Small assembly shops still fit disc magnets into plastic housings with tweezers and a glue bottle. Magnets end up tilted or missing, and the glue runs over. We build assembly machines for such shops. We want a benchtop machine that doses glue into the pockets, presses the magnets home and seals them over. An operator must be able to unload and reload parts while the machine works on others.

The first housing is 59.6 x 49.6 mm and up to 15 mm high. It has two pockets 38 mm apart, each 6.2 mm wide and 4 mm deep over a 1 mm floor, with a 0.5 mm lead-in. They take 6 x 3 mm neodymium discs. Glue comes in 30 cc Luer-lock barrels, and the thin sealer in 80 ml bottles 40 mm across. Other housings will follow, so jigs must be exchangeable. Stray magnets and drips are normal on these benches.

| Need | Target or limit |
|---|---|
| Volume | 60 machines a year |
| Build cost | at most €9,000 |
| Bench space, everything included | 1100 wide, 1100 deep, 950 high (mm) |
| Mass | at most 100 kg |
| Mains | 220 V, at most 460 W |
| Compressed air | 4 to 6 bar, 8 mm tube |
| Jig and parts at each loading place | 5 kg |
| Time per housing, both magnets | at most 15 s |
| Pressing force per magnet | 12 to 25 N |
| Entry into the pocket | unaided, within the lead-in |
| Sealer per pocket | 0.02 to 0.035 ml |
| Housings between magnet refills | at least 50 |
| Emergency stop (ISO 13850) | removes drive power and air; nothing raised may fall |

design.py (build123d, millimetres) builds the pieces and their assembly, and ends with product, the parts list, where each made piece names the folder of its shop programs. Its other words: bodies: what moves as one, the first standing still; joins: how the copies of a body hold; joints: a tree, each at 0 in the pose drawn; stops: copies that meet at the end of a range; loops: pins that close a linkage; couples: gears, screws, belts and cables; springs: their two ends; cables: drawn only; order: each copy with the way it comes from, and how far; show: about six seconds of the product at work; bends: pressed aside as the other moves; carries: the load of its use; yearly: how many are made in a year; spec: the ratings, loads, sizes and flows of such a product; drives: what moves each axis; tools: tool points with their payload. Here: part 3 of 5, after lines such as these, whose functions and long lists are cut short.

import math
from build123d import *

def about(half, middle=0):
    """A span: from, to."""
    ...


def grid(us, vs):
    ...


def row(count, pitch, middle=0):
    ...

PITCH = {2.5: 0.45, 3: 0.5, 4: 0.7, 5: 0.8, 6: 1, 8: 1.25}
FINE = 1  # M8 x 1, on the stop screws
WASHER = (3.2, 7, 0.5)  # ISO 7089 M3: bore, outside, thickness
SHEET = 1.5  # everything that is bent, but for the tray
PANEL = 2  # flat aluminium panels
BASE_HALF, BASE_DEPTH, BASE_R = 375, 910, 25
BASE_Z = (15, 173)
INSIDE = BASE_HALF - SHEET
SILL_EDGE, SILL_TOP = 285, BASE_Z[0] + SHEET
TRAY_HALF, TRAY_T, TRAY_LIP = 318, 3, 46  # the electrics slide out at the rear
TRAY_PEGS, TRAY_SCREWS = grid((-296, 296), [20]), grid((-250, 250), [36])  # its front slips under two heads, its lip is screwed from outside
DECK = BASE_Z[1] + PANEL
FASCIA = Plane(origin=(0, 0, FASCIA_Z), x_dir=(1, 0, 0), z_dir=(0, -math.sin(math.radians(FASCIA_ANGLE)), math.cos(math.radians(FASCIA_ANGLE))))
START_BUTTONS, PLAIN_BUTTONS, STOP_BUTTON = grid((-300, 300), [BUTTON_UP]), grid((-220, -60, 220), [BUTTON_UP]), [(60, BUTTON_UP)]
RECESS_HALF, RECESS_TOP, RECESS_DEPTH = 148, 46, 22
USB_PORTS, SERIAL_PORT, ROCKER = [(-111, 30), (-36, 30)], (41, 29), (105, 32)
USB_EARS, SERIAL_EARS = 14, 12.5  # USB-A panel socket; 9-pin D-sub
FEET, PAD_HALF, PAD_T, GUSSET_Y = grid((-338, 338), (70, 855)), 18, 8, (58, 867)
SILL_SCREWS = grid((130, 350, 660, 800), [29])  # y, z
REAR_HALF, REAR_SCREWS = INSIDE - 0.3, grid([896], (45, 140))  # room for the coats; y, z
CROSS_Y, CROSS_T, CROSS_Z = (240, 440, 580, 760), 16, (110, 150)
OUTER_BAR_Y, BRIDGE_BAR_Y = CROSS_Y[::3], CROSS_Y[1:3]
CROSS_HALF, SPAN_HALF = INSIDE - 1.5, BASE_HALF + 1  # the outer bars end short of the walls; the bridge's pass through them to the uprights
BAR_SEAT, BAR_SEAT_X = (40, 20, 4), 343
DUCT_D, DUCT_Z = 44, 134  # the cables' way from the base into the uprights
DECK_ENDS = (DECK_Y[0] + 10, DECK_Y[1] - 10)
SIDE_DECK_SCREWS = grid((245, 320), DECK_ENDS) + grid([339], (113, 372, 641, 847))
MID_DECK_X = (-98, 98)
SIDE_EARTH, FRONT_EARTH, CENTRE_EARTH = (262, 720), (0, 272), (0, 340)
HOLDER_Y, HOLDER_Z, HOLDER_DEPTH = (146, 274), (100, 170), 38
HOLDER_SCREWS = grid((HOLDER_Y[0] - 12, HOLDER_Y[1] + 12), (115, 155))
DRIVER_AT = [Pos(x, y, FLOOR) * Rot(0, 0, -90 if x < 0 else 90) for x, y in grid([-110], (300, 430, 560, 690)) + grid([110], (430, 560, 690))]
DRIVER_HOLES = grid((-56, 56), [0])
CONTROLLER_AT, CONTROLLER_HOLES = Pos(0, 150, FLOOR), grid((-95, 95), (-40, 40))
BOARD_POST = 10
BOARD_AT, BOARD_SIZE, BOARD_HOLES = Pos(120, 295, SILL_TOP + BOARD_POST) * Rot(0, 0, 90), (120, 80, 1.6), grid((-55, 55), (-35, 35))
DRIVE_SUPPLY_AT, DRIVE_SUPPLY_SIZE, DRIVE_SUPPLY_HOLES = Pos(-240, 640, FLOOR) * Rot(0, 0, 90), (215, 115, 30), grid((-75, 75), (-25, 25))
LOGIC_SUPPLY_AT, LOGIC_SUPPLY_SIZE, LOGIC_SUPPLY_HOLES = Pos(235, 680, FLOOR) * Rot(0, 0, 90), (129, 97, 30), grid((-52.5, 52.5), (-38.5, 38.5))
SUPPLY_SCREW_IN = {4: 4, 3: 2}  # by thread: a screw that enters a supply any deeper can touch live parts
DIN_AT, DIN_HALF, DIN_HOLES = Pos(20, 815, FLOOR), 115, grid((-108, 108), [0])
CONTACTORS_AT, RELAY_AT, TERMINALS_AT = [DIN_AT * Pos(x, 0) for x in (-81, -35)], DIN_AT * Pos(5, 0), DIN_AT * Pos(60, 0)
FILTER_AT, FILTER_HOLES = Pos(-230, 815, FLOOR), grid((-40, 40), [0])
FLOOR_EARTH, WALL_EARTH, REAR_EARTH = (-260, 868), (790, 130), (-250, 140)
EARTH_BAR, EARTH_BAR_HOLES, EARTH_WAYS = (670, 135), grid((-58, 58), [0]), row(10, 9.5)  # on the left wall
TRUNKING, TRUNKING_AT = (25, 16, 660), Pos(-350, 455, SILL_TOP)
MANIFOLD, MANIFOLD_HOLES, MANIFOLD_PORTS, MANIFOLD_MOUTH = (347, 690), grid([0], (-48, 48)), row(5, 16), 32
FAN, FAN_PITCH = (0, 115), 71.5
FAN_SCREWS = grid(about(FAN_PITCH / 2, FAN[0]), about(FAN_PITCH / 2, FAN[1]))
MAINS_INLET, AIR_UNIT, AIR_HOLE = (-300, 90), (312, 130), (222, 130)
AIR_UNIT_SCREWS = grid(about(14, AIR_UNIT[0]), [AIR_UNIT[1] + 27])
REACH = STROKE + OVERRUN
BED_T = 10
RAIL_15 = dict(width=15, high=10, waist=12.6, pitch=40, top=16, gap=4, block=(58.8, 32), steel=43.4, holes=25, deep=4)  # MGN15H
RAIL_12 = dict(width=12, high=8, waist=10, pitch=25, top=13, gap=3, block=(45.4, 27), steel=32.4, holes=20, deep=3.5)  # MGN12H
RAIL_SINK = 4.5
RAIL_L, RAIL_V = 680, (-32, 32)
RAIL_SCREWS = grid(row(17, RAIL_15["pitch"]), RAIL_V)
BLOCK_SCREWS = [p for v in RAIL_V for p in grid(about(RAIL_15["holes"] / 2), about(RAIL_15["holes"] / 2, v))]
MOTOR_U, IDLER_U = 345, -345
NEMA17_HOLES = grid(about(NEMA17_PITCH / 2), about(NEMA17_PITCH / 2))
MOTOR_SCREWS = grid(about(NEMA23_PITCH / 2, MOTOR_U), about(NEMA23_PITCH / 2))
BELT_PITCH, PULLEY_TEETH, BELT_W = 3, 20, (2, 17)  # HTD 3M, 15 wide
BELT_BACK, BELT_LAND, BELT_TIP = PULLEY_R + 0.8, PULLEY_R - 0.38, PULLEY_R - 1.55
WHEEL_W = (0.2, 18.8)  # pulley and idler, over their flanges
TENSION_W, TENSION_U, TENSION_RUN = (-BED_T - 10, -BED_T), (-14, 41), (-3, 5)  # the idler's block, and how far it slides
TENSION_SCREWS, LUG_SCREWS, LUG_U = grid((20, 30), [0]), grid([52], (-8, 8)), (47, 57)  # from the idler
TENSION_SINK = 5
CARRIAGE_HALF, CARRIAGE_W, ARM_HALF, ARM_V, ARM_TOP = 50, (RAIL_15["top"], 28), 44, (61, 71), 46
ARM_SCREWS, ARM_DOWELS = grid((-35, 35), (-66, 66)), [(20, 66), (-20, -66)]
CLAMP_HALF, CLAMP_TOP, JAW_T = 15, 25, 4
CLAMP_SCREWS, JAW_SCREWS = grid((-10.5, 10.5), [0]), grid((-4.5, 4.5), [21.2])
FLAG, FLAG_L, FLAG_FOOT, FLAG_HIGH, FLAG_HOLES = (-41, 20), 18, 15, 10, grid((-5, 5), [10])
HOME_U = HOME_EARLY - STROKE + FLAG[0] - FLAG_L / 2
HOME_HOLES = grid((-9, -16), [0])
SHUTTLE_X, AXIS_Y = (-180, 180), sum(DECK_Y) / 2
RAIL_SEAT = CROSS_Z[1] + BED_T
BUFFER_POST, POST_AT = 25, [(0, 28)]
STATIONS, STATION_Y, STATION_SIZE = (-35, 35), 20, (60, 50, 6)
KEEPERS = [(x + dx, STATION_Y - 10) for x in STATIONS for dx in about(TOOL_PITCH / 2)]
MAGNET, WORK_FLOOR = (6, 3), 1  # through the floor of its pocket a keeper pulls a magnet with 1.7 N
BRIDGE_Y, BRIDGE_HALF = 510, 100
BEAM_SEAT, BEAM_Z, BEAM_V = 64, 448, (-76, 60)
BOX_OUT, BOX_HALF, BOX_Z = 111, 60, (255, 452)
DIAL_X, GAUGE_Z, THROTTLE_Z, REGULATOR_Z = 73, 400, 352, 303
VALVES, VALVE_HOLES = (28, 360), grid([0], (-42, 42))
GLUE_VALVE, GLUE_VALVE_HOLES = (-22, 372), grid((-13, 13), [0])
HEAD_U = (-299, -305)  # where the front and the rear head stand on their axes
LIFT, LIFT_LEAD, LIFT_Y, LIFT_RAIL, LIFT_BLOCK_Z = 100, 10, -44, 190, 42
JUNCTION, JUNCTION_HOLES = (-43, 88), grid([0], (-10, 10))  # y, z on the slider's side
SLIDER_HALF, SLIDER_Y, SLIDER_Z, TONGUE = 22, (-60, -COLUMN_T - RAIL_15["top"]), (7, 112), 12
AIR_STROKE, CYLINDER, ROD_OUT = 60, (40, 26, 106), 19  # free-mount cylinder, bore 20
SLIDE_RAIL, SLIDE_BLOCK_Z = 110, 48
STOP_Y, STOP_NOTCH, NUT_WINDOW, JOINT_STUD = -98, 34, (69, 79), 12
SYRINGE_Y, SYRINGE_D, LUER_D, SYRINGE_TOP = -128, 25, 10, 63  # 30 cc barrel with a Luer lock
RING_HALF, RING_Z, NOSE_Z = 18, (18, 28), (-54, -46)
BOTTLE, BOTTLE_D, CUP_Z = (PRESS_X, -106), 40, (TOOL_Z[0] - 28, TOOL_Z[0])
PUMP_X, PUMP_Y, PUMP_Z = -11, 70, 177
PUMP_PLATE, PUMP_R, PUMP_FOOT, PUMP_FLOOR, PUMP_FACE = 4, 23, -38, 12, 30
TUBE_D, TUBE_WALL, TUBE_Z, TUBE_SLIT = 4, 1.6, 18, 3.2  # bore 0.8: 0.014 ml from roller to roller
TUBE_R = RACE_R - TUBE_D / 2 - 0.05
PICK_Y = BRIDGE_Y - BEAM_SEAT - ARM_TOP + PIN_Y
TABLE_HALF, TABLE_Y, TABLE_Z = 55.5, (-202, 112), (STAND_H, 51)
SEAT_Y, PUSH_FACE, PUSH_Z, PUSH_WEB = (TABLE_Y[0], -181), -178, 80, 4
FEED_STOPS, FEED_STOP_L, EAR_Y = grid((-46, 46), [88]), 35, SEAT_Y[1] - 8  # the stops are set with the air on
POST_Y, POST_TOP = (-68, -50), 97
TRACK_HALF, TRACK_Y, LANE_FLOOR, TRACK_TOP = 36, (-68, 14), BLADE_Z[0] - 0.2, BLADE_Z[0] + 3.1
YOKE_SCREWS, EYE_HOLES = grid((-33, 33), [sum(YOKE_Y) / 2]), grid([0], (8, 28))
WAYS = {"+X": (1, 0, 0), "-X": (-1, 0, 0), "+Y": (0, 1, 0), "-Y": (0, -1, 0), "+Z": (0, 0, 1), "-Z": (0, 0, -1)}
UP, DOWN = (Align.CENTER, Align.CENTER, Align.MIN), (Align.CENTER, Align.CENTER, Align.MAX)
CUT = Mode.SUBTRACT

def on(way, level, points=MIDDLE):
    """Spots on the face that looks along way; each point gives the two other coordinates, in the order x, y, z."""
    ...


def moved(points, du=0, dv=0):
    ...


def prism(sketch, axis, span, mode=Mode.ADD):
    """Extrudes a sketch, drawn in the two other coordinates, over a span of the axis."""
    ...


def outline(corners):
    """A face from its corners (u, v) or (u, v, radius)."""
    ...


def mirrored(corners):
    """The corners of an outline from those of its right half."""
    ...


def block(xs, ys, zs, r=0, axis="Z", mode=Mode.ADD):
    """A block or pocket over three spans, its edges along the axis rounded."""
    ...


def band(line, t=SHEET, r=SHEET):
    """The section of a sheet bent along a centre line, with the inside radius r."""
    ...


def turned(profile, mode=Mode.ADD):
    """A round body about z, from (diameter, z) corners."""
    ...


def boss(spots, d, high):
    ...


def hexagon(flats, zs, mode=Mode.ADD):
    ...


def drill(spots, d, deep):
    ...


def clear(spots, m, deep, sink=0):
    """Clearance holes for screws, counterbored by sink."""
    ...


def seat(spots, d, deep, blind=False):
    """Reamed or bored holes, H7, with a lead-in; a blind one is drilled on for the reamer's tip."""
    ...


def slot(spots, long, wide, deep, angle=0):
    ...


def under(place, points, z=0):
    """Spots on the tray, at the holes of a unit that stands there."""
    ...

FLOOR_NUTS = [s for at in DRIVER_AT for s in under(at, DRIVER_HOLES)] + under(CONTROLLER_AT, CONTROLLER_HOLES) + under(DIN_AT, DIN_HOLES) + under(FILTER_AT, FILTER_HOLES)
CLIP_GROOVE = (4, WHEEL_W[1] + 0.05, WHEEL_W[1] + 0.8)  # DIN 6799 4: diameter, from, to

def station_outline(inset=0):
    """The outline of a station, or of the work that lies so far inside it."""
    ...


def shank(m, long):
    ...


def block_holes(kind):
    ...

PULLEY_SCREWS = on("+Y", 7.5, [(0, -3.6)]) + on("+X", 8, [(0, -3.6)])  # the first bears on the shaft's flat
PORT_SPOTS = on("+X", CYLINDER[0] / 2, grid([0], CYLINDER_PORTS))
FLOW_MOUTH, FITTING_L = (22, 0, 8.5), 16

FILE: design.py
def make_flow_control():
    with BuildPart() as valve:
        turned([(0, -3.5), (5, -3.5), (5, 0), (8, 0), (8, 3), (10.5, 3), (10.5, 14), (0, 14)])
        boss(on("+X", 0, [FLOW_MOUTH[1:]]), 7, FLOW_MOUTH[0])
        boss(on("+X", 8, [FLOW_MOUTH[1:]]), 10, 10.5)
        boss(on("+X", FLOW_MOUTH[0] - 1.5, [FLOW_MOUTH[1:]]), 10, 1.5)
        drill(on("+X", FLOW_MOUTH[0], [FLOW_MOUTH[1:]]), 4, 3)
        drill(on("+Z", 14), 3, 6)
    return valve.part


def make_hose_fitting():
    with BuildPart() as fitting:
        turned([(0, -3.5), (5, -3.5), (5, 0), (7.8, 0), (7.8, FITTING_L), (0, FITTING_L)])
        hexagon(8, (0, 5))
        drill(on("+Z", FITTING_L), 4, 3)
        drill(on("+Z", FITTING_L), 2.5, FITTING_L + 3.5)
    return fitting.part


def make_flow_needle():
    with BuildPart() as needle:
        turned([(0, 9), (3, 9), (3, 24), (6, 24), (6, 28), (0, 28)])
        hexagon(7, (14, 18))
    return needle.part


def make_floating_joint():
    with BuildPart() as joint:
        turned([*shank(6, JOINT_STUD), (6, 5), (14, 5), (14, 11), (0, 11)])
        hexagon(10, (0, 3))
        hexagon(10, (11, 17))
        drill(on("+Z", 17), 6, 9)
    return joint.part


def make_stop_screw(long):
    """Its bumper's tip lies on z = 0."""
    with BuildPart() as screw:
        turned([(0, -long), (6.5, -long), (6.5, 3 - long), (3, 3 - long), (3, 11 - long), (8, 11 - long), (8, -13), (3, -13), (3, -7), (0, -7)])
    return screw.part


def make_feed_stop():
    """Its bumper's tip lies on z = 0."""
    with BuildPart() as screw:
        turned([*shank(5, FEED_STOP_L), (5, -7), (0, -7)])
        hexagon(2.5, (-FEED_STOP_L, 2.5 - FEED_STOP_L), CUT)
    return screw.part


def make_stop_bumper():
    with BuildPart() as bumper:
        turned([(0, -7), (7, -7), (7, -1.5), (5.4, 0), (0, 0)])
    return bumper.part


def make_syringe():
    with BuildPart() as barrel:
        turned([(2, NOSE_Z[0] - 2), (LUER_D, NOSE_Z[0] - 2), (LUER_D, NOSE_Z[1]), (14, NOSE_Z[1]), (SYRINGE_D, NOSE_Z[1] + 7, 5), (SYRINGE_D, SYRINGE_TOP), (2, SYRINGE_TOP)])
        block(about(22), about(13), (SYRINGE_TOP - 3, SYRINGE_TOP), 8)
        drill(on("+Z", SYRINGE_TOP), 22.6, SYRINGE_TOP - NOSE_Z[1] - 10)
    return barrel.part


def make_syringe_adapter():
    with BuildPart() as adapter:
        prism(outline(mirrored([(22.3, 0), (22.3, -3), (18, -3), (18, -6), (27.5, -6, 2), (27.5, 7, 4), (6, 10)])), "Y", about(9))
        turned([(0, -12), (22.6, -12), (22.6, 0), (11, 0), (11, 12), (8, 25), (0, 25)])
        drill(on("+Z", 25), 2.5, 37)
    return adapter.part


def make_needle():
    with BuildPart() as needle:
        turned([(0.5, -26), (0.9, -26), (0.9, -10), (3, -10), (5.5, 0), (0.5, 0)])
    return needle.part


def make_glue_pen():
    with BuildPart() as pen:
        turned([(2, NOSE_Z[0] - 2), (LUER_D, NOSE_Z[0] - 2), (LUER_D, NOSE_Z[1]), (14, NOSE_Z[1]), (14, 10), (6, 16), (2, 16)])
    return pen.part


def make_glue_bottle():
    with BuildPart() as bottle:
        turned([(0, 0), (BOTTLE_D, 0, 2), (BOTTLE_D, 75, 6), (22, 84), (22, 100), (4, 100), (4, 80), (BOTTLE_D - 3, 71), (BOTTLE_D - 3, 2), (0, 2)])
        drill(on("+Z", 100, [(6, 0)]), 1.5, 26)  # vent
    return bottle.part


def make_pump_tube():
    r = TUBE_R
    with BuildPart() as tube:
        with BuildLine(Plane.XY.offset(TUBE_Z)):
            Line((r, PUMP_FOOT - 4), (r, 0))
            ThreePointArc((r, 0), (0, r), (-r, 0))
            Line((-r, 0), (-r, PUMP_FOOT - 4))
        with BuildSketch(Plane(origin=(r, PUMP_FOOT - 4, TUBE_Z), z_dir=(0, 1, 0))):
            Circle(TUBE_D / 2)
            Circle(TUBE_D / 2 - TUBE_WALL, mode=CUT)
        sweep()
        collars = on("-Y", PUMP_FOOT, grid(about(r), [TUBE_Z]))  # connectors: they take the hoses, and keep the rollers from drawing it in
        boss(collars, 7, 4)
        drill([c * Pos(0, 0, 4) for c in collars], TUBE_D - 2 * TUBE_WALL, 4)
    return tube.part


def make_hose_union():
    with BuildPart() as union:
        turned([(4, -18), (11, -18), (11, -16), (8, -16), (8, -15), (12, -15), (12, -3), (10, 0), (12, 3), (12, 15), (8, 15), (8, 16), (11, 16), (11, 18), (4, 18)])
    return union.part


VALVE_STATIONS, VALVE_OUTLETS, VALVE_INLET = row(3, 16), (26, 42), (-16, -40)


def make_valve_island(count):
    with BuildPart() as island:
        block(about(26), about(48), (0, 4), 3)
        block(about(26), about(35), (0, 18))
        for x in VALVE_STATIONS[:count]:
            block(about(7.5, x), (-10, 30), (18, 50), 1)
            block(about(7, x), (-35, -11), (18, 44), 2)
        boss(on("+Y", 30, grid(VALVE_STATIONS[:count], VALVE_OUTLETS)), 9.5, 7)
        boss(on("+Z", 4, [VALVE_INLET]), 12, 22)
        clear(on("+Z", 4, VALVE_HOLES), 4, 4)
    return island.part


GLUE_VALVE_PORTS = {"in": (0, -26, 24), "out": (0, 26, 24), "vent": (0, 26, 11)}


def make_glue_valve():
    with BuildPart() as valve:
        block(about(18), about(6), (0, 4), 3)
        block(about(8), about(20), (0, 31), 1)
        for x, y, z in GLUE_VALVE_PORTS.values():
            boss(on("-Y" if y > 0 else "+Y", y, [(x, z)]), 9.5, 6)
        clear(on("+Z", 4, GLUE_VALVE_HOLES), 4, 4)
    return valve.part


def make_air_manifold():
    with BuildPart() as manifold:
        block(about(10), about(54), (0, 4), 3)
        block(about(10), about(41), (0, 20))
        boss(on("+Z", 20, grid([0], MANIFOLD_PORTS)), 14, MANIFOLD_MOUTH - 20)
        clear(on("+Z", 4, MANIFOLD_HOLES), 4, 4)
    return manifold.part


DUMP_X, AIR_OUTLET = -36, -64  # from the filter regulator's middle


def make_air_unit():
    with BuildPart() as unit:
        turned([(0, -85), (10, -85), (10, -74), (32, -70, 8), (32, -15), (28, 15), (28, 20), (18, 20), (18, 34), (28, 34), (26, 52), (0, 52)])
        block(about(20), about(20), about(15), 4)
        block(about(20), (-24, -20), (-15, 34))
        clear(on("+Y", -20, moved(AIR_UNIT_SCREWS, -AIR_UNIT[0], -AIR_UNIT[1])), 4, 4)
        block((20, 44), about(18), about(15), 3)  # shut-off valve, which vents the machine
        block((27, 37), about(14), (15, 30), 3)  # its knob
        drill(on("+X", 37, [(8, 23)]), 6, 10)  # for a padlock
        block(about(16, DUMP_X), about(18), about(15), 3)  # dump valve: it lets all air out when it is off, and fills the machine slowly
        block(about(11, DUMP_X), about(11), (15, 45), 2)  # its coil
        boss(on("-Z", -15, [(DUMP_X, 0)]), 14, 24)  # its silencer
        boss(on("+X", 44) + on("+X", AIR_OUTLET), 14, 12)
    return unit.part


def make_gauge():
    with BuildPart() as gauge:
        turned([(0, -36), (10, -36), (10, -24), (40, -24), (40, 0), (44, 0), (44, 6, 2), (38, 6), (38, 2), (0, 2)])
    return gauge.part


def make_gauge_dial():
    with BuildPart() as dial:
        boss(on("+Z", 2), 38, 1)
        with Locations((0, 0, 3)), PolarLocations(15.5, 11, -45, 270, endpoint=True):
            Box(4, 0.7, 0.8, mode=CUT)
        drill(on("+Z", 3), 2, 1)
    return dial.part


def make_gauge_pointer():
    with BuildPart() as pointer:
        prism(Rot(0, 0, 215) * outline([(-6, -1.2), (15, -0.3), (15, 0.3), (-6, 1.2)]), "Z", (3.5, 4))
        turned([(0, 2), (2, 2), (2, 3), (4, 3), (4, 4.5), (0, 4.5)])
    return pointer.part


def make_throttle():
    with BuildPart() as throttle:
        turned([(0, -30), (11, -30), (11, -10), (12, -10), (12, 4), (7, 4), (7, 10), (12, 10), (12, 22, 1), (0, 22)])
        hexagon(15, (0, 4))
    return throttle.part


REGULATOR_PORTS = {"in": (12, -13, -48), "out": (-14, -13, -48), "gauge": (14, 26, -36)}


def make_regulator():
    with BuildPart() as regulator:
        block(about(20), about(20), (-42, -SHEET), 4)
        turned([(0, -SHEET), (30, -SHEET), (30, 8), (26, 8), (26, 10), (29, 10), (27.5, 32, 2), (0, 32)])
        for port, (x, y, z) in REGULATOR_PORTS.items():
            boss(on("-Y", y, [(x, z)]) if port == "gauge" else on("+Z", z, [(x, y)]), 8, 8)
    return regulator.part


# ---------------------------------------------------------------- bought parts: electrics
def make_push_button():
    with BuildPart() as button:
        turned([(0, -30), (17, -30), (17, -16), (19, -16), (19, 0), (22, 0), (22, 1), (20, 2), (17, 2), (17, 1), (13.5, 1), (13.5, 2.3), (0, 2.3)])
        for x in row(3, 4.75):
            block(about(0.25, x), about(1.4), (-37, -30))
    return button.part


def make_stop_switch():
    with BuildPart() as switch:
        turned([(0, -28), (15.6, -28), (15.6, -12), (16, -12), (16, 0), (20, 0), (20, 5), (0, 5)])
        for x, y in grid((-3.5, 3.5), (-4, 4)):
            block(about(1.4, x), about(0.25, y), (-34, -28))
    return switch.part


def make_stop_mushroom():
    with BuildPart() as head:
        turned([(0, 5), (15, 5), (15, 11), (30, 12), (30, 21, 4), (12, 23), (0, 23)])
    return head.part


def snap_body(wide, high, deep):
    """The body of a snap-in part, with a barb behind the panel at each end."""
    block(about(wide / 2 - 0.1), about(high / 2 - 0.1), (-deep, 0), 1.2)
    prism(outline(mirrored([(wide / 2 - 0.1, -10), (wide / 2 + 0.5, -SHEET - 0.1)])), "Y", about(4))
    for side in (-1, 1):
        block(about(0.6, side * (wide / 2 - 1.6)), about(high / 2), (-12, 0), mode=CUT)


def make_rocker_housing():
    with BuildPart() as housing:
        snap_body(28.5, 22, 17)
        block(about(15.5), about(12.5), (0, 2.2), 1.5)
        for x, y in grid((0, 10), (-5.5, 5.5)):
            block(about(0.4, x), about(3.15, y), (-26, -17))
    return housing.part


def make_rocker():
    with BuildPart() as rocker:
        prism(outline([(-10.5, 2.2), (10.5, 2.2), (10.5, 3), (0, 3.6), (-10.5, 6)]), "Y", about(8))
    return rocker.part


def make_mains_inlet():
    with BuildPart() as inlet:
        snap_body(27.5, 32, 24)
        block(about(15.5), about(18), (0, 3), 2)
        prism(outline(mirrored([(11, -3), (11, 8), (6, 13)])), "Z", (-14, 3), CUT)
        for x, y in ((-7, 3), (0, 7), (7, 3)):
            block(about(1, x), about(2, y), (-32, -1))
        block(about(10), (-15, -6), (3, 4))  # fuse drawer
    return inlet.part


def make_usb_socket():
    with BuildPart() as socket:
        block(about(USB_EARS + 4), about(5.5), (-7, 0), 5)
        block(about(9), about(5.5), (-28, 0), 2)
        block(about(7.3), about(3.8), (0, SHEET))
        block(about(6.25), about(2.55), (-8, SHEET), mode=CUT)  # USB-A
        block(about(5.5), (0.2, 2), (-8, 1))
        drill(on("+Z", 0, grid(about(USB_EARS), [0])), 3, 7)
    return socket.part


def make_serial_socket():
    with BuildPart() as socket:
        block(about(16.5), about(8), (0, 5), 2)
        block(about(9), about(5.3), (-14, 0), 1)
        prism(outline(mirrored([(7, -4, 2), (8.5, 4, 2)])), "Z", (5, 11))  # 9-pin D-sub
        drill(on("+Z", 11, grid(row(5, 2.77), [1.42]) + grid(row(4, 2.77), [-1.42])), 1.1, 5)
        drill(on("-Z", 0, grid(about(SERIAL_EARS), [0])), 3, 5)
    return socket.part


def terminals(xs, y, z):
    """A row of screw terminals whose tops lie at z."""
    block((xs[0] - 2.5, xs[-1] + 2.5), about(5, y), (z - 12, z))
    drill(on("+Z", z, grid(xs, [y])), 3, 2)


def make_driver():
    with BuildPart() as driver:
        block(about(59), about(37.5), (0, 3))
        block(about(51), (-37.5, 28), (3, 34))
        for y in row(6, 8, -8):
            block(about(42), about(1.5, y), (30, 34), mode=CUT)
        terminals(row(6, 5.08, -25), 32.5, 15)
        terminals(row(6, 5.08, 25), 32.5, 15)
        clear(on("+Z", 3, DRIVER_HOLES), 4, 3)
    return driver.part


def make_controller():
    with BuildPart() as controller:
        block(about(101), about(55), (0, 3), 3)
        block(about(89), about(44), (3, 32), 2)
        for y in (-49, 49):
            terminals(row(30, 5.08), y, 15)
        clear(on("+Z", 3, CONTROLLER_HOLES), 4, 3)
    return controller.part

def make_supply(size, holes, m):
    long, wide, high = size
    with BuildPart() as supply:
        block(about(long / 2), about(wide / 2), (0, high))
        block((long / 2 - 17, long / 2), about(wide / 2 - 1), (18, high), mode=CUT)
        drill(on("+Z", 18, grid([long / 2 - 8], row(9 if long > 200 else 7, 9.5))), 6, 2)
        slot(on("+Z", high, grid(row(int(long // 16), 10, -10), [0])), wide - 30, 4, 1)
        drill(on("-Z", 0, holes), m, SUPPLY_SCREW_IN[m])
    return supply.part


def make_din_rail():  # EN 60715, 35 x 7.5
    with BuildPart() as rail:
        prism(band([(-17.5, 7), (-13, 7), (-13, 0.5), (13, 0.5), (13, 7), (17.5, 7)], 1, 0), "X", about(DIN_HALF))
        clear(on("+Z", 1, DIN_HOLES), 4, 1)
    return rail.part


def make_din_unit(wide, long, high, poles):
    with BuildPart() as unit:
        prism(outline(mirrored([(17.5, 7.5), (17.5, 6.5), (17, 6.5), (18, 4), (19, 4), (19, 16), (20.5, 16), (20.5, 4), (long / 2, 4), (long / 2, high - 14), (long / 2 - 14, high - 14), (long / 2 - 14, high)])), "X", about(wide / 2))
        drill(on("+Z", high - 14, grid(row(poles, wide / poles), about(long / 2 - 7))), 3.5, 3)
    return unit.part


def make_trunking():  # keeps the mains cores apart from all else; drawn in one with its lid
    wide, high, long = TRUNKING
    with BuildPart() as trunking:
        block(about(wide / 2), about(long / 2), (0, high))
        block(about(wide / 2 - 1), about(long / 2), (1, high - 1), mode=CUT)
    return trunking.part


def make_mains_filter():
    with BuildPart() as part:
        block(about(46), about(10), (0, 1), 5)
        block(about(25), about(22), (0, 30), 3)
        clear(on("+Z", 1, FILTER_HOLES), 4, 1)
    return part.part


def make_filter_terminal():
    with BuildPart() as terminal:
        block((25, 34), about(15), (10, 26))
        drill(on("+Z", 26, grid([30], (-8, 8))), 5, 3)
    return terminal.part


def make_earth_tag():
    with BuildPart() as tag:
        boss(on("+Z", 0), 8, 0.8)
        block((0, 10), about(2), (0, 0.8))
        block((8, 18), about(2.2), (0, 4.4), 1.5, "X")
        drill(on("+Z", 0.8), 4.3, 0.8)
    return tag.part


def make_earth_bar():
    with BuildPart() as bar:
        block(about(65), about(5), (0, 3), 2)
        block(about(49), about(5), (0, 12))
        drill(on("-Y", -5, grid(EARTH_WAYS, [6])), 4.5, 8)
        boss(on("+Z", 12, grid(EARTH_WAYS, [0])), 6, 3)  # a clamping screw for each wire
        clear(on("+Z", 3, EARTH_BAR_HOLES), 4, 3)
    return bar.part


def make_fan():
    with BuildPart() as fan:
        block(about(40), about(40), (0, 25), 4)
        drill(on("+Z", 25), 76.4, 25)
        boss(on("+Z", 0), 35, 23)
        with PolarLocations(28, 4, 45):
            Box(24, 4, 3, align=UP)
        with Locations((0, 0, 13)), PolarLocations(25.5, 7):
            Box(21, 20, 1.2, rotation=(45, 0, 0))
        drill(on("+Z", 25, moved(FAN_SCREWS, -FAN[0], -FAN[1])), 4, 25)
    return fan.part


def make_output_board():
    long, wide, t = BOARD_SIZE
    with BuildPart() as board:
        block(about(long / 2), about(wide / 2), (0, t))
        drill(on("+Z", t, BOARD_HOLES), 3.2, t)
    return board.part


def make_pendant():
    with BuildPart() as pendant:
        prism(outline([(14, 0, 3), (36, 0, 3), (36, 70), (41, 88, 6), (41, 162, 8), (18, 162, 8), (14, 70)]), "Y", about(61))
        prism(outline([(-44, 150), (54, 150), (42, 202, 12), (-34, 202, 12)]), "X", (21, 36))  # grip
        block((0, 50), (-22, 30), (166, 188), 8, "X", CUT)
        block((40, 42), about(48), (94, 148), 2, "X", CUT)  # touch screen
        for z in (100, 118, 136):
            block((18, 50), (-62, -59.5), about(1, z), mode=CUT)
    return pendant.part


def make_magnets(count):
    with BuildPart() as stack:
        boss(on("+Z", 0), MAGNET[0], count * MAGNET[1])
        chamfer(stack.edges().filter_by(GeomType.CIRCLE), 0.15)
    return stack.part


def make_workpiece():
    deep = STATION_SIZE[2]
    pockets = moved(KEEPERS[:2], -STATIONS[0], -STATION_Y)
    with BuildPart() as part:
        prism(station_outline(0.2), "Z", (0, deep + 1))
        prism(station_outline(2), "Z", (2, deep + 1), CUT)
        boss(on("+Z", 0, pockets), 10, 5)
        seat(on("+Z", 5, pockets), MAGNET[0] + 0.2, 5 - WORK_FLOOR)
        boss(on("+Z", 2, grid((-17, 17), [12])), 3.5, 13)
        boss(on("+Z", 2, [(0, 8)]), 20, 11)
        drill(on("+Z", 13, [(0, 8)]), 16, 11)
    return part.part


def make_magnet_sensor():
    with BuildPart() as sensor:
        block(about(14), (-19, 0), (0.5, 34), 2, "Y")
        clear(on("-Y", -19, EYE_HOLES), 3, 19)
        drill(on("-Y", -19, [(0, LANE_FLOOR + MAGNET[1] / 2 - TABLE_Z[1])]), 5, 1)  # lens
    return sensor.part


# ---------------------------------------------------------------- the list of pieces
WHITE, BLACK, GREY, BRIGHT = "#eeeef2 paint", "#1d1d20 anodised aluminium", "#5b5753 anodised aluminium", "aluminium"
PLATE, AL_SHEET, STEEL_SHEET = "aluminium 6061-T6", "aluminium 5052-H32", "steel DC01"
PIECES = {}


def made(material, finish, *names):
    for name in names:
        PIECES[name] = {"folder": name.lower().replace(" ", "_"), "material": material, "finish": finish}


def bought(name, sold_as, material, finish, grams, threads=(), **more):
    PIECES[name] = {"bought": sold_as, "material": material, "finish": finish, "grams": grams, **({"threads": threads} if threads else {}), **more}


def threads(spots, d, deep, pitch=None, male=False):
    return [{"male": male, "d": d, "pitch": pitch or PITCH[d], "from": list(s.position), "to": list((s * Pos(0, 0, -deep)).position)} for s in spots]


def stud(d, top, long, pitch=None):
    return threads(on("+Z", top), d, long, pitch, male=True)


made(STEEL_SHEET, WHITE, "Shell wall", "Shell top", "Port panel", "Rear panel", "Gusset")
made("mild steel S235", WHITE, "Foot pad", "Bar seat")
made("mild steel S235", "blackened steel", "Lane keeper")
made("galvanised steel DX51D", "zinc steel", "Left sill", "Right sill", "Home flag")
made(AL_SHEET, BRIGHT, "Floor tray")
made(AL_SHEET, WHITE, "Y cover", "Bridge cover", "Skirt", "Roof", "Valve box", "Gauge box", "Box hatch", "Pendant holder", "Column cover", "Hood", "Chain bracket")
made(AL_SHEET, BLACK, "Side deck", "Front deck", "Upright lid")
made(AL_SHEET, "#dcdce6 anodised aluminium", "Centre deck")
made(PLATE, WHITE, "Y end plate")
made(PLATE, BLACK, "Upright", "Beam", "Carriage", "Fixture plate", "Column plate", "Lift slider", "Pump plate", "Y bed")
made(PLATE, BRIGHT, "Cross bar", "Bridge bar", "Beam tie", "Feeder bearer", "Belt clamp", "Belt jaw", "Idler block", "Tension lug", "Buffer plate", "Column cap", "Lift mount", "Syringe hanger", "Barrel ring", "Nose ring", "Bottle cup")
made(PLATE, GREY, "Tool plate", "Air slide", "Press bar", "Guide plate", "Stop plate", "Track")
made(PLATE, "#7d7872 anodised aluminium", "Feeder stand", "Feeder table", "Cylinder seat", "Stop post", "Push bar", "Track cap", "Magazine", "Sensor yoke")
made("aluminium 6063-T6", BRIGHT, "Fender")
made("stainless steel 304", "stainless steel", "Blade")
made(AL_SHEET, "#6e6b6a anodised aluminium", "Magazine strip")
made("stainless steel 303", "stainless steel", "Spring sleeve", "Pin nose")
made("alloy steel 42CrMo4", "blackened steel", "Idler post")
made("stainless steel 430", "stainless steel", "Press pin")
made("brass C360", "nickel", "Pin bush")
made("brass C360", "brass", "Pin collar")
made("spring steel", "spring steel", "Press spring")
made("ABS", "#f0dfb8 plastic", "Nest")
made("acetal (POM)", "black plastic", "Pump housing", "Pump roller")
made(PLATE, "#e8e8e4 anodised aluminium", "Pump rotor")
made("acrylic", "clear", "Pump lid")
made("FR4", "green plastic", "Output board")
PIECES["Cylinder seat"]["threads"] = threads(on("-Y", EAR_Y, FEED_STOPS), 5, SEAT_Y[1] - EAR_Y)
PIECES["Stop post"]["threads"] = threads(on("-Y", POST_Y[0], [(0, FEED_STOPS[0][1])]), 5, POST_Y[1] - POST_Y[0])

for kind, size, rails in ((RAIL_15, "15", [("Axis rail", RAIL_L, 1.06), ("Lift rail", LIFT_RAIL, 1.06)]), (RAIL_12, "12", [("Slide rail", SLIDE_RAIL, 0.65)])):
    for name, long, per_mm in rails:
        bought(name, f"profile rail MGN{size}, {long} long", "bearing steel", "ground steel", round(long * per_mm))
    bought(f"Ball block {size}", f"profile rail carriage MGN{size}H, recirculating balls, with wipers", "bearing steel", "ground steel", 92 if size == "15" else 54, threads(block_holes(kind), 3, kind["deep"]))
AXIS_MOTOR = "NEMA stepper motor 23, 56 x 76, D shaft 8, 1.9 N m, 2.8 A"
LIFT_MOTOR = "NEMA 17 x 48 stepper motor, 0.55 N m, 2 A, with ball screw 12 x 10 and power-off brake 24 V"
PUMP_MOTOR = "NEMA stepper motor 17, 42 x 48, D shaft 5, 0.55 N m, 2 A"
AIR_CYLINDER = "free-mount air cylinder 20 x 60, double acting, with two reed switches 24 V"
bought("Axis motor", AXIS_MOTOR, "laminated steel", "black paint", 720)
bought("Axis rotor", AXIS_MOTOR, "steel", "ground steel", 330)
bought("Lift motor", LIFT_MOTOR, "laminated steel", "black paint", 260, threads(on("+Z", 0, NEMA17_HOLES), 3, 4.5))
bought("Lift brake", LIFT_MOTOR, "steel", "zinc steel", 170)
bought("Lift screw", LIFT_MOTOR, "bearing steel", "bright steel", 240)
bought("Ball nut", LIFT_MOTOR, "bearing steel", "grey steel", 137)
bought("Pump motor", PUMP_MOTOR, "laminated steel", "black paint", 260, threads(on("+Z", 0, NEMA17_HOLES), 3, 4.5))
bought("Pump shaft", PUMP_MOTOR, "steel", "ground steel", 110)
bought("Pulley", "timing pulley HTD 3M, 20 teeth, 15 mm belt, bore 8", "aluminium 6061", "aluminium", 14, threads(PULLEY_SCREWS, 3, 4))
bought("Belt", "timing belt HTD 3M, 15 wide, 1440 long, 480 teeth", "rubber", "black rubber", 48, flexible=True)
bought("Idler", "toothed idler pulley HTD 3M, 20 teeth, 15 mm belt, on two sealed ball bearings, bore 5", "aluminium 6061", "aluminium", 13)
bought("Idler hub", PIECES["Idler"]["bought"], "bearing steel", "ground steel", 3)
PIECES["E clip"] = {"bought": "DIN6799 4"}
bought("Home switch", "slotted optical sensor 24 V, NPN", "pbt", "black plastic", 4)
bought("Magnet sensor", "laser distance sensor 24 V, NPN", "pbt", "black plastic", 20)
bought("Switch junction", "sensor junction box 24 V, four sockets", "pbt", "black plastic", 16)
bought("Buffer", "rubber buffer 20 x 15, stud M6 x 10", "rubber", "black rubber", 11, stud(6, 0, 10))
bought("Lift buffer", "rubber buffer 15 x 8, stud M4 x 6", "rubber", "black rubber", 4, stud(4, 0, 6))
PIECES["Lift pad"] = {"bought": "FOOT 10x3"}
bought("Holder pad", "self-adhesive EVA foam pad 100 x 60 x 14", "foam", "black rubber", 8)
bought("Shoulder screw", "shoulder screw 5 x 4, M4", "steel", "blackened steel", 2.5, stud(4, 0, 5))
bought("Foot", "tapered rubber machine foot 30 x 15, stud M8 x 10", "rubber", "black rubber", 22, stud(8, 0, 10))
DECK_POST = BASE_Z[1] - CROSS_Z[1]
bought("Buffer post", "hexagon standoff M4 x 25, 10 across flats", "steel", "zinc steel", 15, threads(on("+Z", BUFFER_POST) + on("-Z", 0), 4, 12))
bought("Deck post", "hexagon standoff M4 x 23, male and female", "brass", "nickel", 8, threads(on("+Z", DECK_POST), 4, 12) + stud(4, 0, 8))
bought("Pump post", "hexagon standoff M3 x 70, male and female", "aluminium", BLACK, 5, threads(on("+Z", PUMP_Y), 3, 12) + stud(3, 0, 6))
for hole in (14, 16, 32, 40, DUCT_D):
    bought(f"Grommet {hole}", f"rubber grommet for a {hole} mm hole", "rubber", "black rubber", hole / 10)
for name in ("Chain anchor", "Chain link", "Chain end"):
    bought(name, "cable drag chain 15 x 25, pitch 30, R36, with end brackets", "pa6", "#26262a plastic", 7)
bought("Air cylinder", AIR_CYLINDER, "aluminium", "#dedde4 anodised aluminium", 190, threads(PORT_SPOTS, 5, 5))
bought("Piston rod", AIR_CYLINDER, "stainless steel", "stainless steel", 50, stud(6, -5, ROD_OUT - 5))
bought("Cylinder switch", AIR_CYLINDER, "pbt", "black plastic", 1)
bought("Flow control", "one-way flow control elbow M5, meter-out, 4 mm tube", "pbt", "black plastic", 6, stud(5, 0, 3.5) + threads(on("+Z", 14), 3, 6))
bought("Flow needle", PIECES["Flow control"]["bought"], "brass", "nickel", 3, stud(3, 14, 5))
for name, like in (("Jet throttle", "Flow control"), ("Jet needle", "Flow needle")):
    PIECES[name] = PIECES[like] | {"bought": "one-way flow control elbow M5, meter-in, 4 mm tube"}
bought("Hose fitting", "push-in pneumatic fitting M5, 4 mm tube, straight", "brass", "nickel", 4, stud(5, 0, 3.5))
bought("Floating joint", "floating joint M6 for a piston rod", "steel", "nickel", 16, stud(6, 0, JOINT_STUD) + threads(on("+Z", 17), 6, 9))
STOP_LENGTHS = {"Long stop": 89, "Short stop": 65}
for name, long in STOP_LENGTHS.items():
    bought(name, f"adjusting stop M8 x 1 x {long} with urethane bumper and locking patch", "steel", "blackened steel", round(long * 0.3), stud(8, -13, long - 24, FINE))
bought("Feed stop", f"adjusting stop M5 x {FEED_STOP_L} with urethane bumper", "stainless steel", "stainless steel", 4, stud(5, -7, FEED_STOP_L - 7))
for name in (*STOP_LENGTHS, "Feed stop"):
    bought(name + " bumper", PIECES[name]["bought"], "polyurethane", "#d9cfcc plastic", 0.4)
bought("Syringe", "glue syringe barrel 30 cc, black, Luer lock, with needle", "pp", "#202026 plastic", 42)
bought("Needle", PIECES["Syringe"]["bought"], "stainless steel", "stainless steel", 0.5)
bought("Syringe adapter", "air adapter for a 30 cc syringe barrel", "pp", "#0f9a5c plastic", 12)
bought("Glue pen", "dispensing pen with Luer lock and needle", "pp", "black plastic", 9)
bought("Pen needle", PIECES["Glue pen"]["bought"], "stainless steel", "stainless steel", 0.5)
bought("Glue bottle", "glue bottle 80 ml with vented cap, filled", "hdpe", "black plastic", 100)
bought("Pump tube", "peristaltic tube 0.8 x 4 with two connectors", "silicone", "black rubber", 2, tube=TUBE_D, flexible=True)
bought("Hose union", "push-in straight union, 4 mm tube", "pbt", "black plastic", 5)
bought("Right valves", "pneumatic solenoid valve block, 2 valves 5/2 with spring return, 24 V DC 2.5 W, 4 mm tube", "aluminium", "aluminium", 240)
bought("Left valves", "pneumatic solenoid valve block, 2 valves 5/2 with spring return and 1 valve 5/3 with exhaust centre, 24 V DC 2.5 W, 4 mm tube", "aluminium", "aluminium", 310)
bought("Glue valve", "pneumatic solenoid valve 3/2, normally closed, 24 V DC 2.5 W, 4 mm tube", "aluminium", "aluminium", 60)
bought("Air manifold", "push-in air manifold, inlet 8, outlets 2 x 6 and 2 x 4", "aluminium", "aluminium", 95)
bought("Air unit", "air service unit: lockable shut-off, filter regulator with pressure switch, soft-start dump valve 24 V DC 2 W; 8 mm tube", "aluminium", "grey paint", 510)
bought("Gauge", "panel pressure gauge 40, 0 to 10 bar", "steel", "chrome", 70)
bought("Gauge dial", PIECES["Gauge"]["bought"], "aluminium", "white paint", 1.5)
bought("Gauge pointer", PIECES["Gauge"]["bought"], "aluminium", "black paint", 0.2)
bought("Gauge ring", "clamping ring M40 x 1 for a panel gauge", "pa6", "black plastic", 4, threads(on("+Z", 6), 40, 6, 1))
PIECES["Gauge"]["threads"] = stud(40, 0, 24, 1)
bought("Throttle", "panel suck-back ejector with throttle, M12 x 1", "brass", "black plastic", 30, stud(12, 0, 10, 1))
bought("Throttle nut", "panel nut M12 x 1", "brass", "nickel", 2, threads(on("+Z", 3), 12, 3, 1))
bought("Regulator", "panel air pressure regulator, 0.5 to 7 bar, M30 x 1.5", "aluminium", "#a39c98 plastic", 160, stud(30, 8, 8, 1.5))
bought("Regulator nut", "ring nut M30 x 1.5", "pa6", "#77726e plastic", 3, threads(on("+Z", 7), 30, 7, 1.5))
bought("Push button", "stainless push button 19 mm, momentary, 5 A", "stainless steel 304", "stainless steel", 25, stud(19, 0, 16, 1))
bought("Start button", "stainless push button 19 mm, momentary, ring lit 24 V", "stainless steel 304", "stainless steel", 25, stud(19, 0, 16, 1))
bought("Light ring", PIECES["Start button"]["bought"], "pc", "#8fe8b4 plastic", 0.2)
bought("Button nut", "panel nut M19 x 1", "brass", "nickel", 4, threads(on("+Z", 3), 19, 3, 1))
bought("Emergency stop", "emergency stop switch for a 16 mm hole, red mushroom 30, 2 NC, 24 V 3 A", "pa6", "black plastic", 10, stud(16, 0, 12, 1))
bought("Stop mushroom", PIECES["Emergency stop"]["bought"], "pa6", "#d81e14 plastic", 6)
bought("Stop nut", "ring nut M16 x 1", "pa6", "grey plastic", 1.5, threads(on("+Z", 4), 16, 4, 1))
bought("Power switch", "mains rocker switch KCD4, red lamp, 2-pole, 250 V 16 A", "pa66", "black plastic", 11)
bought("Rocker", PIECES["Power switch"]["bought"], "pc", "#ff4a14 plastic", 4)
bought("Mains inlet", "IEC appliance inlet C14, 10 A, with fuse T5A, snap-in, 1.5 mm panel", "pa6", "black plastic", 17)
bought("USB socket", "USB-A panel socket", "pvc", "black plastic", 12, threads(on("+Z", 0, grid(about(USB_EARS), [0])), 3, 7))
bought("Serial socket", "D-sub 9 panel socket", "pbt", "black plastic", 10, threads(on("-Z", 0, grid(about(SERIAL_EARS), [0])), 3, 5))
bought("Stepper driver", "stepper driver 20 to 50 V DC, 4.2 A peak, with plug-in terminals", "aluminium", "black paint", 230)
bought("Controller", "motion controller 24 V DC, 8 pulse axes, 24 inputs, 16 PNP outputs, with plug-in terminals", "steel", "#3b4a63 paint", 520)
bought("Drive supply", "enclosed power supply 48 V 350 W, 7.3 A, 215 x 115 x 30", "aluminium", "aluminium", 760, threads(on("-Z", 0, DRIVE_SUPPLY_HOLES), 4, SUPPLY_SCREW_IN[4]))
bought("Logic supply", "enclosed power supply 24 V 108 W, 4.5 A, 129 x 97 x 30", "aluminium", "aluminium", 340, threads(on("-Z", 0, LOGIC_SUPPLY_HOLES), 3, SUPPLY_SCREW_IN[3]))
bought("DIN rail", "top hat rail 35 x 7.5, 230 long", "steel", "zinc steel", 80)
bought("Safety relay", "safety relay 24 V DC, two channels, with reset and feedback loop, three contacts 6 A at 24 V DC and one to signal", "pa6", "yellow plastic", 190)
bought("Contactor", "mini contactor, 3 poles 230 V AC 9 A, mirror contact, coil 24 V DC 3 W with suppressor", "pa66", "grey plastic", 200)
bought("Terminal block", "distribution terminal block, 2 x 10 poles, 24 A", "pa6", "grey plastic", 110)
bought("Trunking", "self-adhesive cable trunking 25 x 16, 660 long", "pvc", "grey plastic", 72)
bought("Mains filter", "mains filter 250 V 6 A", "steel", "nickel", 110)
bought("Filter terminal", PIECES["Mains filter"]["bought"], "pa66", "grey plastic", 6)
bought("Earth tag", "crimp ring terminal M4, 1.5 mm2", "copper", "tin", 1)
bought("Earth bar", "earth terminal bar, ten ways, 6 mm2", "brass", "brass", 100)
bought("Lock washer", "toothed lock washer 4.3 x 8 x 0.5", "spring steel", "zinc steel", 0.1)
bought("Fan", "axial fan 80 x 80 x 25, 24 V 2.4 W, with threaded inserts", "pbt", "black plastic", 74, threads(on("-Z", 0, moved(FAN_SCREWS, -FAN[0], -FAN[1])), 4, 12))
bought("Pendant", "touch screen teach pendant 24 V", "abs", "#4b4f5c plastic", 520)
bought("Magnet stack", "stack of 50 disc magnets 6 x 3", "neodymium", "nickel", 32, prop=True)
bought("Workpiece", "customer's plastic housing", "abs", "white plastic", 10, prop=True)
PIECES["Magnet"] = {"bought": "MAGNET 6x3", "prop": True}
PIECES["Earth stud"], PIECES["Board standoff"] = {"bought": "STUD M4x12"}, {"bought": f"STANDOFF M3x{BOARD_POST}"}
STANDARDS = {"Cap screw": "ISO4762", "Button screw": "ISO7380", "Sunk screw": "ISO10642", "Set screw": "ISO4026", "Dowel": "ISO2338", "Clinch nut": "CLINCH", "Nut": "ISO4032", "Thin nut": "ISO4035", "Lock nut": "ISO10511", "Washer": "ISO7089"}


# ---------------------------------------------------------------- where each copy goes, in the order of assembly
PLACES, BODIES, JOINS, ORDER = {}, {"frame": []}, [], []
JOINTS, COUPLES, STOPS, DRIVES, TOOLS, SPRINGS, BENDS, LOOPS = [], [], [], [], [], [], [], []
LINKS = [[], []]  # the benches of each cable chain's links
HERE, TRAVEL = [Location()], 60


class Bench:
    """Puts copies in place, in the coordinates of one sub-assembly and on one body, and notes each step."""

    def __init__(self, frame=Location(), body="frame", steps=ORDER):
        self.frame, self.body, self.steps = frame, body, steps

    def at(self, place=Location(), body=None):
        return Bench(self.frame * place, body or self.body, self.steps)

    def aside(self):
        return Bench(self.frame, self.body, [])

    def point(self, *p):
        return [round(v, 3) for v in (self.frame * Pos(*p)).position]

    def way(self, way, spot=Location()):
        return [round(v, 5) for v in (self.frame * spot * Pos(WAYS[way])).position - (self.frame * spot).position]

    def copies(self, name, spots):
        kind, _, size = name.rpartition(" ")
        if kind in STANDARDS:
            PIECES[name] = {"bought": f"{STANDARDS[kind]} {size}", **({"finish": "stainless steel"} if "screw" in kind else {})}
        places = PLACES.setdefault(name, [])
        names = [f"{name}-{len(places) + k + 1}" for k in range(len(spots))]
        places += [self.frame * spot for spot in spots]
        BODIES.setdefault(self.body, []).extend(names)
        return names

    def put(self, name, spots=HERE, way="+Z", join=None, travel=TRAVEL):
        """Copies that come from way, as their spots see it. Gives the names, or the one name."""
        names, steps = self.copies(name, spots), {}
        for copy, spot in zip(names, spots):
            steps.setdefault(tuple(self.way(way, spot)), []).append(copy)
            if join:
                JOINS.append([copy, *join])
        self.steps += [{"put": copies, "from": list(side), "travel": travel} for side, copies in steps.items()]
        return names if len(names) > 1 else names[0]

    def path(self, *moves):
        return [[round(v, 3) for v in (self.frame * Pos(move)).position - self.frame.position] for move in moves]

    def slip(self, name, spots, *moves):
        """Copies that come by several straight moves, listed from their place outward."""
        names = self.copies(name, spots)
        self.steps.append({"put": names, "path": self.path(*moves)})
        return names

    def also(self, name, spots=HERE):
        """A further part of the unit that the last step put."""
        names = self.copies(name, spots)
        self.steps[-1]["put"] += names
        return names[0]

    def lay(self, name, how="threaded"):
        """A belt, tube or chain, which has no straight way in."""
        self.steps.append({"put": self.copies(name, HERE), "in_place": how})
        return self.steps[-1]["put"][0]

    def mount(self, group, name, way=None, travel=TRAVEL, **more):
        ORDER.append({"group": name, "steps": group.steps})
        self.steps.append({"put": ["@" + name], **({"from": self.way(way), "travel": travel} if way else {}), **more})

    def joint(self, name, kind, at, way, **more):
        """A new body that moves on this one, and the bench for it."""
        JOINTS.append({"name": name, "type": kind, "on": self.body, "moves": name, "at": self.point(*at), "axis": self.way(way), **more})
        return self.at(body=name)


def stops(joint, *ends):
    STOPS.extend({"joint": joint, "at": at, "between": [a, b]} for at, a, b in ends)


def drive(joint, fixed, moving, rated, peak, speed, **more):
    DRIVES.append({"joint": joint, "by": [fixed, moving], "rated": rated, "peak": peak, "speed": speed, **more})


FLIP, HALF_TURN = Rot(180, 0, 0), Rot(0, 0, 180)
SIDES = [Location(), Pos(0, BRIDGE_Y) * HALF_TURN * Pos(0, -BRIDGE_Y)]  # the bridge's rear is its front, turned round
Y_AXES = [Pos(x, AXIS_Y, RAIL_SEAT) * Rot(0, 0, 90) for x in SHUTTLE_X]
X_AXES = [side * Pos(0, BRIDGE_Y - BEAM_SEAT, BEAM_Z) * Rot(90, 0, 0) for side in SIDES]
UPRIGHTS = [side * Pos(SPAN_HALF, BRIDGE_Y) for side in SIDES]
HEADS = [side * Pos(u, BRIDGE_Y - BEAM_SEAT - ARM_TOP, BEAM_Z) for side, u in zip(SIDES, HEAD_U)]
FEEDER = Pos(0, PICK_Y, DECK)
PUMP = Plane(origin=(PUMP_X, PUMP_Y, PUMP_Z), x_dir=(-1, 0, 0), z_dir=(0, 1, 0)).location
PUSH_CYLINDER = Plane(origin=(0, PUSH_FACE, PUSH_Z), x_dir=(-1, 0, 0), z_dir=(0, -1, 0)).location
AIR_UNIT_AT = Pos(AIR_UNIT[0], BASE_DEPTH + 24, AIR_UNIT[1])
(EARTH_BAR_AT,), (JUNCTION_AT,) = on("+X", -INSIDE, [EARTH_BAR]), on("-X", -SLIDER_HALF, [JUNCTION])
EARTHS = {  # where each earth stud enters its sheet, and how thick that is
    "wall": (*on("+X", -BASE_HALF, [WALL_EARTH]), SHEET),
    "rear panel": (*on("-Y", BASE_DEPTH, [REAR_EARTH]), SHEET),
    "tray": (*on("+Z", SILL_TOP, [FLOOR_EARTH]), TRAY_T),
    **{f"{name} deck": (spot * Rot(0, 0, 90 * (name != "front")), PANEL) for name, spot in zip(("right", "left", "front", "centre"), on("-Z", DECK, mirrored([SIDE_EARTH]) + [FRONT_EARTH, CENTRE_EARTH]))},
}
DIALS = on("-Y", -BOX_HALF, grid([DIAL_X], (GAUGE_Z, THROTTLE_Z, REGULATOR_Z)))
HOLDER_AT = Pos(BASE_HALF, sum(HOLDER_Y) / 2)


def upright_on(y, x, z):
    """The place of a rail, block or switch that runs up a plate's front face."""
    return [Plane(origin=(x, y, z), x_dir=(0, 0, 1), z_dir=(0, -1, 0)).location]


def build_earth(b, name, sheet):
    """A stud for one earth wire; the toothed washer under its tag bites through the coat."""
    spot, t = EARTHS[name]
    b = b.at(spot)
    b.put("Earth stud", way="-Z", join=(sheet, "press"))
    b.put("Lock washer", on("+Z", t))
    b.put("Earth tag", on("+Z", t + 0.5))
    b.put("Nut M4", on("+Z", t + 1.3))


def build_sills(base):
    for side, name, inward, outward in ((-1, "Left sill", "+X", "-X"), (1, "Right sill", "-X", "+X")):
        b = base.aside()
        angle, peg = b.put(name), [TRAY_PEGS[side > 0]]
        b.put("Clinch nut M4", on(inward, side * (INSIDE - SHEET), SILL_SCREWS) + on("-Z", BASE_Z[0], peg), join=(angle, "press"))
        b.put("Shoulder screw", on("+Z", BASE_Z[0] + 0.9, peg))  # its shoulder seats on the nut
        if side < 0:
            b.put("Trunking", [TRUNKING_AT], join=(angle, "glue"))
        else:
            b.put("Clinch nut M4", on("-Z", BASE_Z[0], moved(MANIFOLD_HOLES, *MANIFOLD)), join=(angle, "press"))
            b.put("Air manifold", on("+Z", SILL_TOP, [MANIFOLD]))
            b.put("Button screw M4x8", on("+Z", SILL_TOP + 4, moved(MANIFOLD_HOLES, *MANIFOLD)))
        base.mount(b, name.lower(), "-Z")
        base.put("Button screw M4x8", on(outward, side * BASE_HALF, SILL_SCREWS))
    base.put("Foot", on("-Z", BASE_Z[0], FEET))


def build_electrics(base):
    b = base.aside()
    tray = b.put("Floor tray")
    b.put("Clinch nut M4", [s * Pos(0, 0, -TRAY_T) * FLIP for s in FLOOR_NUTS] + on("-Y", BASE_DEPTH - SHEET - TRAY_T, TRAY_SCREWS), join=(tray, "press"))
    b.put("Board standoff", under(BOARD_AT, BOARD_HOLES, -BOARD_POST), "-Z", (tray, "press"))
    build_earth(b, "tray", tray)
    b.put("Stepper driver", DRIVER_AT)
    b.put("Controller", [CONTROLLER_AT])
    b.put("Mains filter", [FILTER_AT])
    b.also("Filter terminal", [FILTER_AT, FILTER_AT * HALF_TURN])
    rail = b.put("DIN rail", [DIN_AT])
    b.put("Button screw M4x10", [s * Pos(0, 0, 3) for s in FLOOR_NUTS[:-4]])
    b.put("Button screw M4x8", [s * Pos(0, 0, 1) for s in FLOOR_NUTS[-4:]])
    b.put("Contactor", CONTACTORS_AT, join=(rail, "snap"))
    b.put("Safety relay", [RELAY_AT], join=(rail, "snap"))
    b.put("Terminal block", [TERMINALS_AT], join=(rail, "snap"))
    b.put("Drive supply", [DRIVE_SUPPLY_AT])
    b.at(DRIVE_SUPPLY_AT).put("Button screw M4x6", on("-Z", -TRAY_T, DRIVE_SUPPLY_HOLES))
    b.put("Logic supply", [LOGIC_SUPPLY_AT])
    for part, down in (("Washer M3", TRAY_T), ("Button screw M3x5", TRAY_T + WASHER[2])):
        b.at(LOGIC_SUPPLY_AT).put(part, on("-Z", -down, LOGIC_SUPPLY_HOLES))
    b.put("Output board", [BOARD_AT])
    b.put("Button screw M3x6", under(BOARD_AT, BOARD_HOLES, BOARD_SIZE[2]))
    base.mount(b, "electrics", "+Y", travel=BASE_DEPTH + 10)


def build_shell(base):
    b = base.aside()
    wall = b.put("Shell wall")
    top = b.put("Shell top", join=(wall, "weld"))  # TIG, ground flush
    ports = b.put("Port panel", way="+Y", join=(wall, "weld"))
    b.put("Clinch nut M4", on("-Z", BASE_Z[1] - SHEET, mirrored(SIDE_DECK_SCREWS) + grid(MID_DECK_X, DECK_ENDS)), join=(top, "press"))
    b.put("Clinch nut M4", on("-X", INSIDE, HOLDER_SCREWS), join=(wall, "press"))
    gussets = b.put("Gusset", [Pos(0, y) * Rot(0, 0, turn) for turn, y in grid((180, 0), GUSSET_Y)], "-Z", (wall, "weld"))
    pads = b.put("Foot pad", [Pos(x, y, SILL_TOP) * Rot(0, 0, 180 * (x < 0)) for x, y in FEET], "-Z", (wall, "weld"))
    JOINS.extend([gusset, other, "weld"] for gusset, pad in zip(gussets, pads) for other in (top, pad))
    b.put("Bar seat", [Pos(0, y, CROSS_Z[0]) * Rot(0, 0, turn) for turn, y in grid((180, 0), CROSS_Y)], "-Z", (wall, "weld"))
    b.slip("Cross bar", [Pos(0, y) for y in OUTER_BAR_Y], (0, -25, 0), (0, 0, -BASE_Z[1]))
    for y in BRIDGE_BAR_Y:
        bar = b.put("Bridge bar", [Pos(0, y)], "+X", travel=2 * SPAN_HALF + 10)
        b.put("Dowel 5x16", on("+Z", CROSS_Z[1] - 8, grid(SHUTTLE_X, [y])), join=(bar, "press"))
    b.put("Cap screw M5x12", on("-Z", CROSS_Z[0] - BAR_SEAT[2], grid(about(BAR_SEAT_X), CROSS_Y)))  # drawn tight from below once the beds, on their dowels, have squared the bars
    build_earth(b, "wall", wall)
    earth = b.at(EARTH_BAR_AT)
    earth.put("Earth stud", on("+Z", -SHEET, EARTH_BAR_HOLES), "-Z", (wall, "press"))
    earth.put("Earth bar")
    earth.put("Lock washer", on("+Z", 3, EARTH_BAR_HOLES))
    earth.put("Nut M4", on("+Z", 3.5, EARTH_BAR_HOLES))
    fascia = b.at(FASCIA.location)
    fascia.put("Push button", on("+Z", 0, PLAIN_BUTTONS))
    for spot in on("+Z", 0, START_BUTTONS):
        fascia.put("Start button", [spot])
        fascia.also("Light ring", [spot * Pos(0, 0, 1)])
    fascia.put("Button nut", on("-Z", -SHEET, START_BUTTONS + PLAIN_BUTTONS))
    fascia.put("Emergency stop", on("+Z", 0, STOP_BUTTON))
    fascia.also("Stop mushroom", on("+Z", 0, STOP_BUTTON))
    fascia.put("Stop nut", on("-Z", -SHEET, STOP_BUTTON))
    b.put("Power switch", on("-Y", RECESS_DEPTH, [ROCKER]), join=(ports, "snap"))
    b.also("Rocker", on("-Y", RECESS_DEPTH, [ROCKER]))
    b.put("USB socket", on("-Y", RECESS_DEPTH + SHEET, USB_PORTS), "-Z")
    b.put("Button screw M3x6", on("-Y", RECESS_DEPTH, [(u + du, v) for u, v in USB_PORTS for du in about(USB_EARS)]))
    b.put("Serial socket", on("-Y", RECESS_DEPTH, [SERIAL_PORT]))
    b.put("Button screw M3x6", on("+Y", RECESS_DEPTH + SHEET, moved(grid(about(SERIAL_EARS), [0]), *SERIAL_PORT)))
    base.mount(b, "shell", "+Z")


def build_rear_panel(base):
    b = base.aside()
    panel = b.put("Rear panel")
    b.put("Clinch nut M4", on("+X", SHEET - REAR_HALF, REAR_SCREWS) + on("-X", REAR_HALF - SHEET, REAR_SCREWS) + on("-Y", BASE_DEPTH - SHEET, AIR_UNIT_SCREWS), join=(panel, "press"))
    build_earth(b, "rear panel", panel)
    b.put("Mains inlet", [s * HALF_TURN for s in on("+Y", BASE_DEPTH, [MAINS_INLET])], join=(panel, "snap"))
    b.put("Grommet 16", on("+Y", BASE_DEPTH, [AIR_HOLE]))
    b.put("Fan", on("-Y", BASE_DEPTH - SHEET, [FAN]))
    b.put("Air unit", [AIR_UNIT_AT], "+Y")
    b.put("Button screw M4x8", on("+Y", BASE_DEPTH, FAN_SCREWS) + on("+Y", BASE_DEPTH + 4, AIR_UNIT_SCREWS))
    base.mount(b, "rear panel", "+Y")
    base.put("Button screw M4x8", on("-X", -BASE_HALF, REAR_SCREWS) + on("+X", BASE_HALF, REAR_SCREWS) + on("+Y", BASE_DEPTH, TRAY_SCREWS))


def build_flag(b):
    b.put("Home flag", way="-Z")
    b.put("Button screw M3x6", on("-Z", -SHEET, FLAG_HOLES))

def build_axis(b, name, bed, u):
    """Rails, motor, idler and belt on a bed or beam, with the ball blocks and the belt clamp at u. Gives the carriage's bench and the carriage."""
    b.put(bed)
    moving = b.joint(name, "slide", (u, 0, RAIL_15["top"]), "+X", range=[-REACH - u, REACH - u]).at(Pos(u, 0))

    unit = b.aside().at(Pos(MOTOR_U, 0))
    motor = unit.put("Axis motor", on("+Z", -BED_T))
    shaft = unit.joint(name + " motor", "hinge", (0, 0, 0), "+Z")
    rotor = shaft.also("Axis rotor", on("+Z", -BED_T))
    pulley = shaft.put("Pulley")
    shaft.put("Set screw M3x4", PULLEY_SCREWS)
    b.mount(unit, name + " motor", "-Z")
    b.put("Cap screw M5x14", on("-Z", -BED_T - 5, MOTOR_SCREWS))

    unit = b.aside().at(Pos(IDLER_U, 0))
    foot = unit.put("Idler block")
    unit.put("Idler post", join=(foot, "press"))
    b.mount(unit, name + " idler post", "-Z")
    end = b.at(Pos(IDLER_U, 0))
    end.put("Cap screw M5x14", on("+Z", -TENSION_SINK, TENSION_SCREWS))
    end.put("Tension lug", way="-Z")
    end.put("Cap screw M4x20", on("-Z", TENSION_W[0], LUG_SCREWS) + on("+X", TENSION_U[1] + 20, [(0, sum(TENSION_W) / 2)]))
    end.put("Idler hub", on("+Z", WHEEL_W[0]))
    idler = end.joint(name + " idler", "hinge", (0, 0, sum(WHEEL_W) / 2), "+Z").also("Idler")
    end.put("E clip", on("+Z", CLIP_GROOVE[1]), "-X")
    belt = b.lay("Belt", "wound")  # it is endless, and is looped over both wheels while the idler is slack

    b.put("Axis rail", on("+Z", 0, grid([0], RAIL_V)))
    b.put("Cap screw M3x12", on("+Z", RAIL_15["high"] - RAIL_SINK, RAIL_SCREWS))
    moving.slip("Ball block 15", on("+Z", 0, grid([0], RAIL_V)), (-u - (RAIL_L + RAIL_15["block"][0]) / 2 - 1, 0, 0), (0, 0, TRAVEL))
    home = b.at(Pos(HOME_U, FLAG[1]))
    home.put("Home switch")
    home.put("Button screw M3x8", on("+Z", 3, HOME_HOLES))
    clamp = moving.put("Belt clamp")
    moving.put("Belt jaw")
    moving.put("Sunk screw M3x12", on("+Y", BELT_BACK + JAW_T, JAW_SCREWS))
    unit = moving.aside()
    carriage = unit.put("Carriage")
    build_flag(unit.at(Pos(*FLAG, CARRIAGE_W[0])))
    unit.put("Dowel 5x16", on("+Z", ARM_TOP - 10, ARM_DOWELS), join=(carriage, "press"))
    b.mount(unit, name + " carriage", "+Z")
    moving.put("Cap screw M3x8", on("+Z", CARRIAGE_W[1] - 7.5, BLOCK_SCREWS))
    moving.put("Button screw M4x10", on("+Z", CARRIAGE_W[1], CLAMP_SCREWS))

    COUPLES.append({"follows": name + " motor", "drive": name, "ratio": -360 / (BELT_PITCH * PULLEY_TEETH), "between": [pulley, clamp], "belt": belt})
    COUPLES.append({"follows": name + " idler", "drive": name + " motor", "between": [idler, pulley], "belt": belt})
    drive(name, motor, rotor, 100, 135, 500)  # half of 1.9 N m on the pulley; the belt's working pull
    return moving, carriage
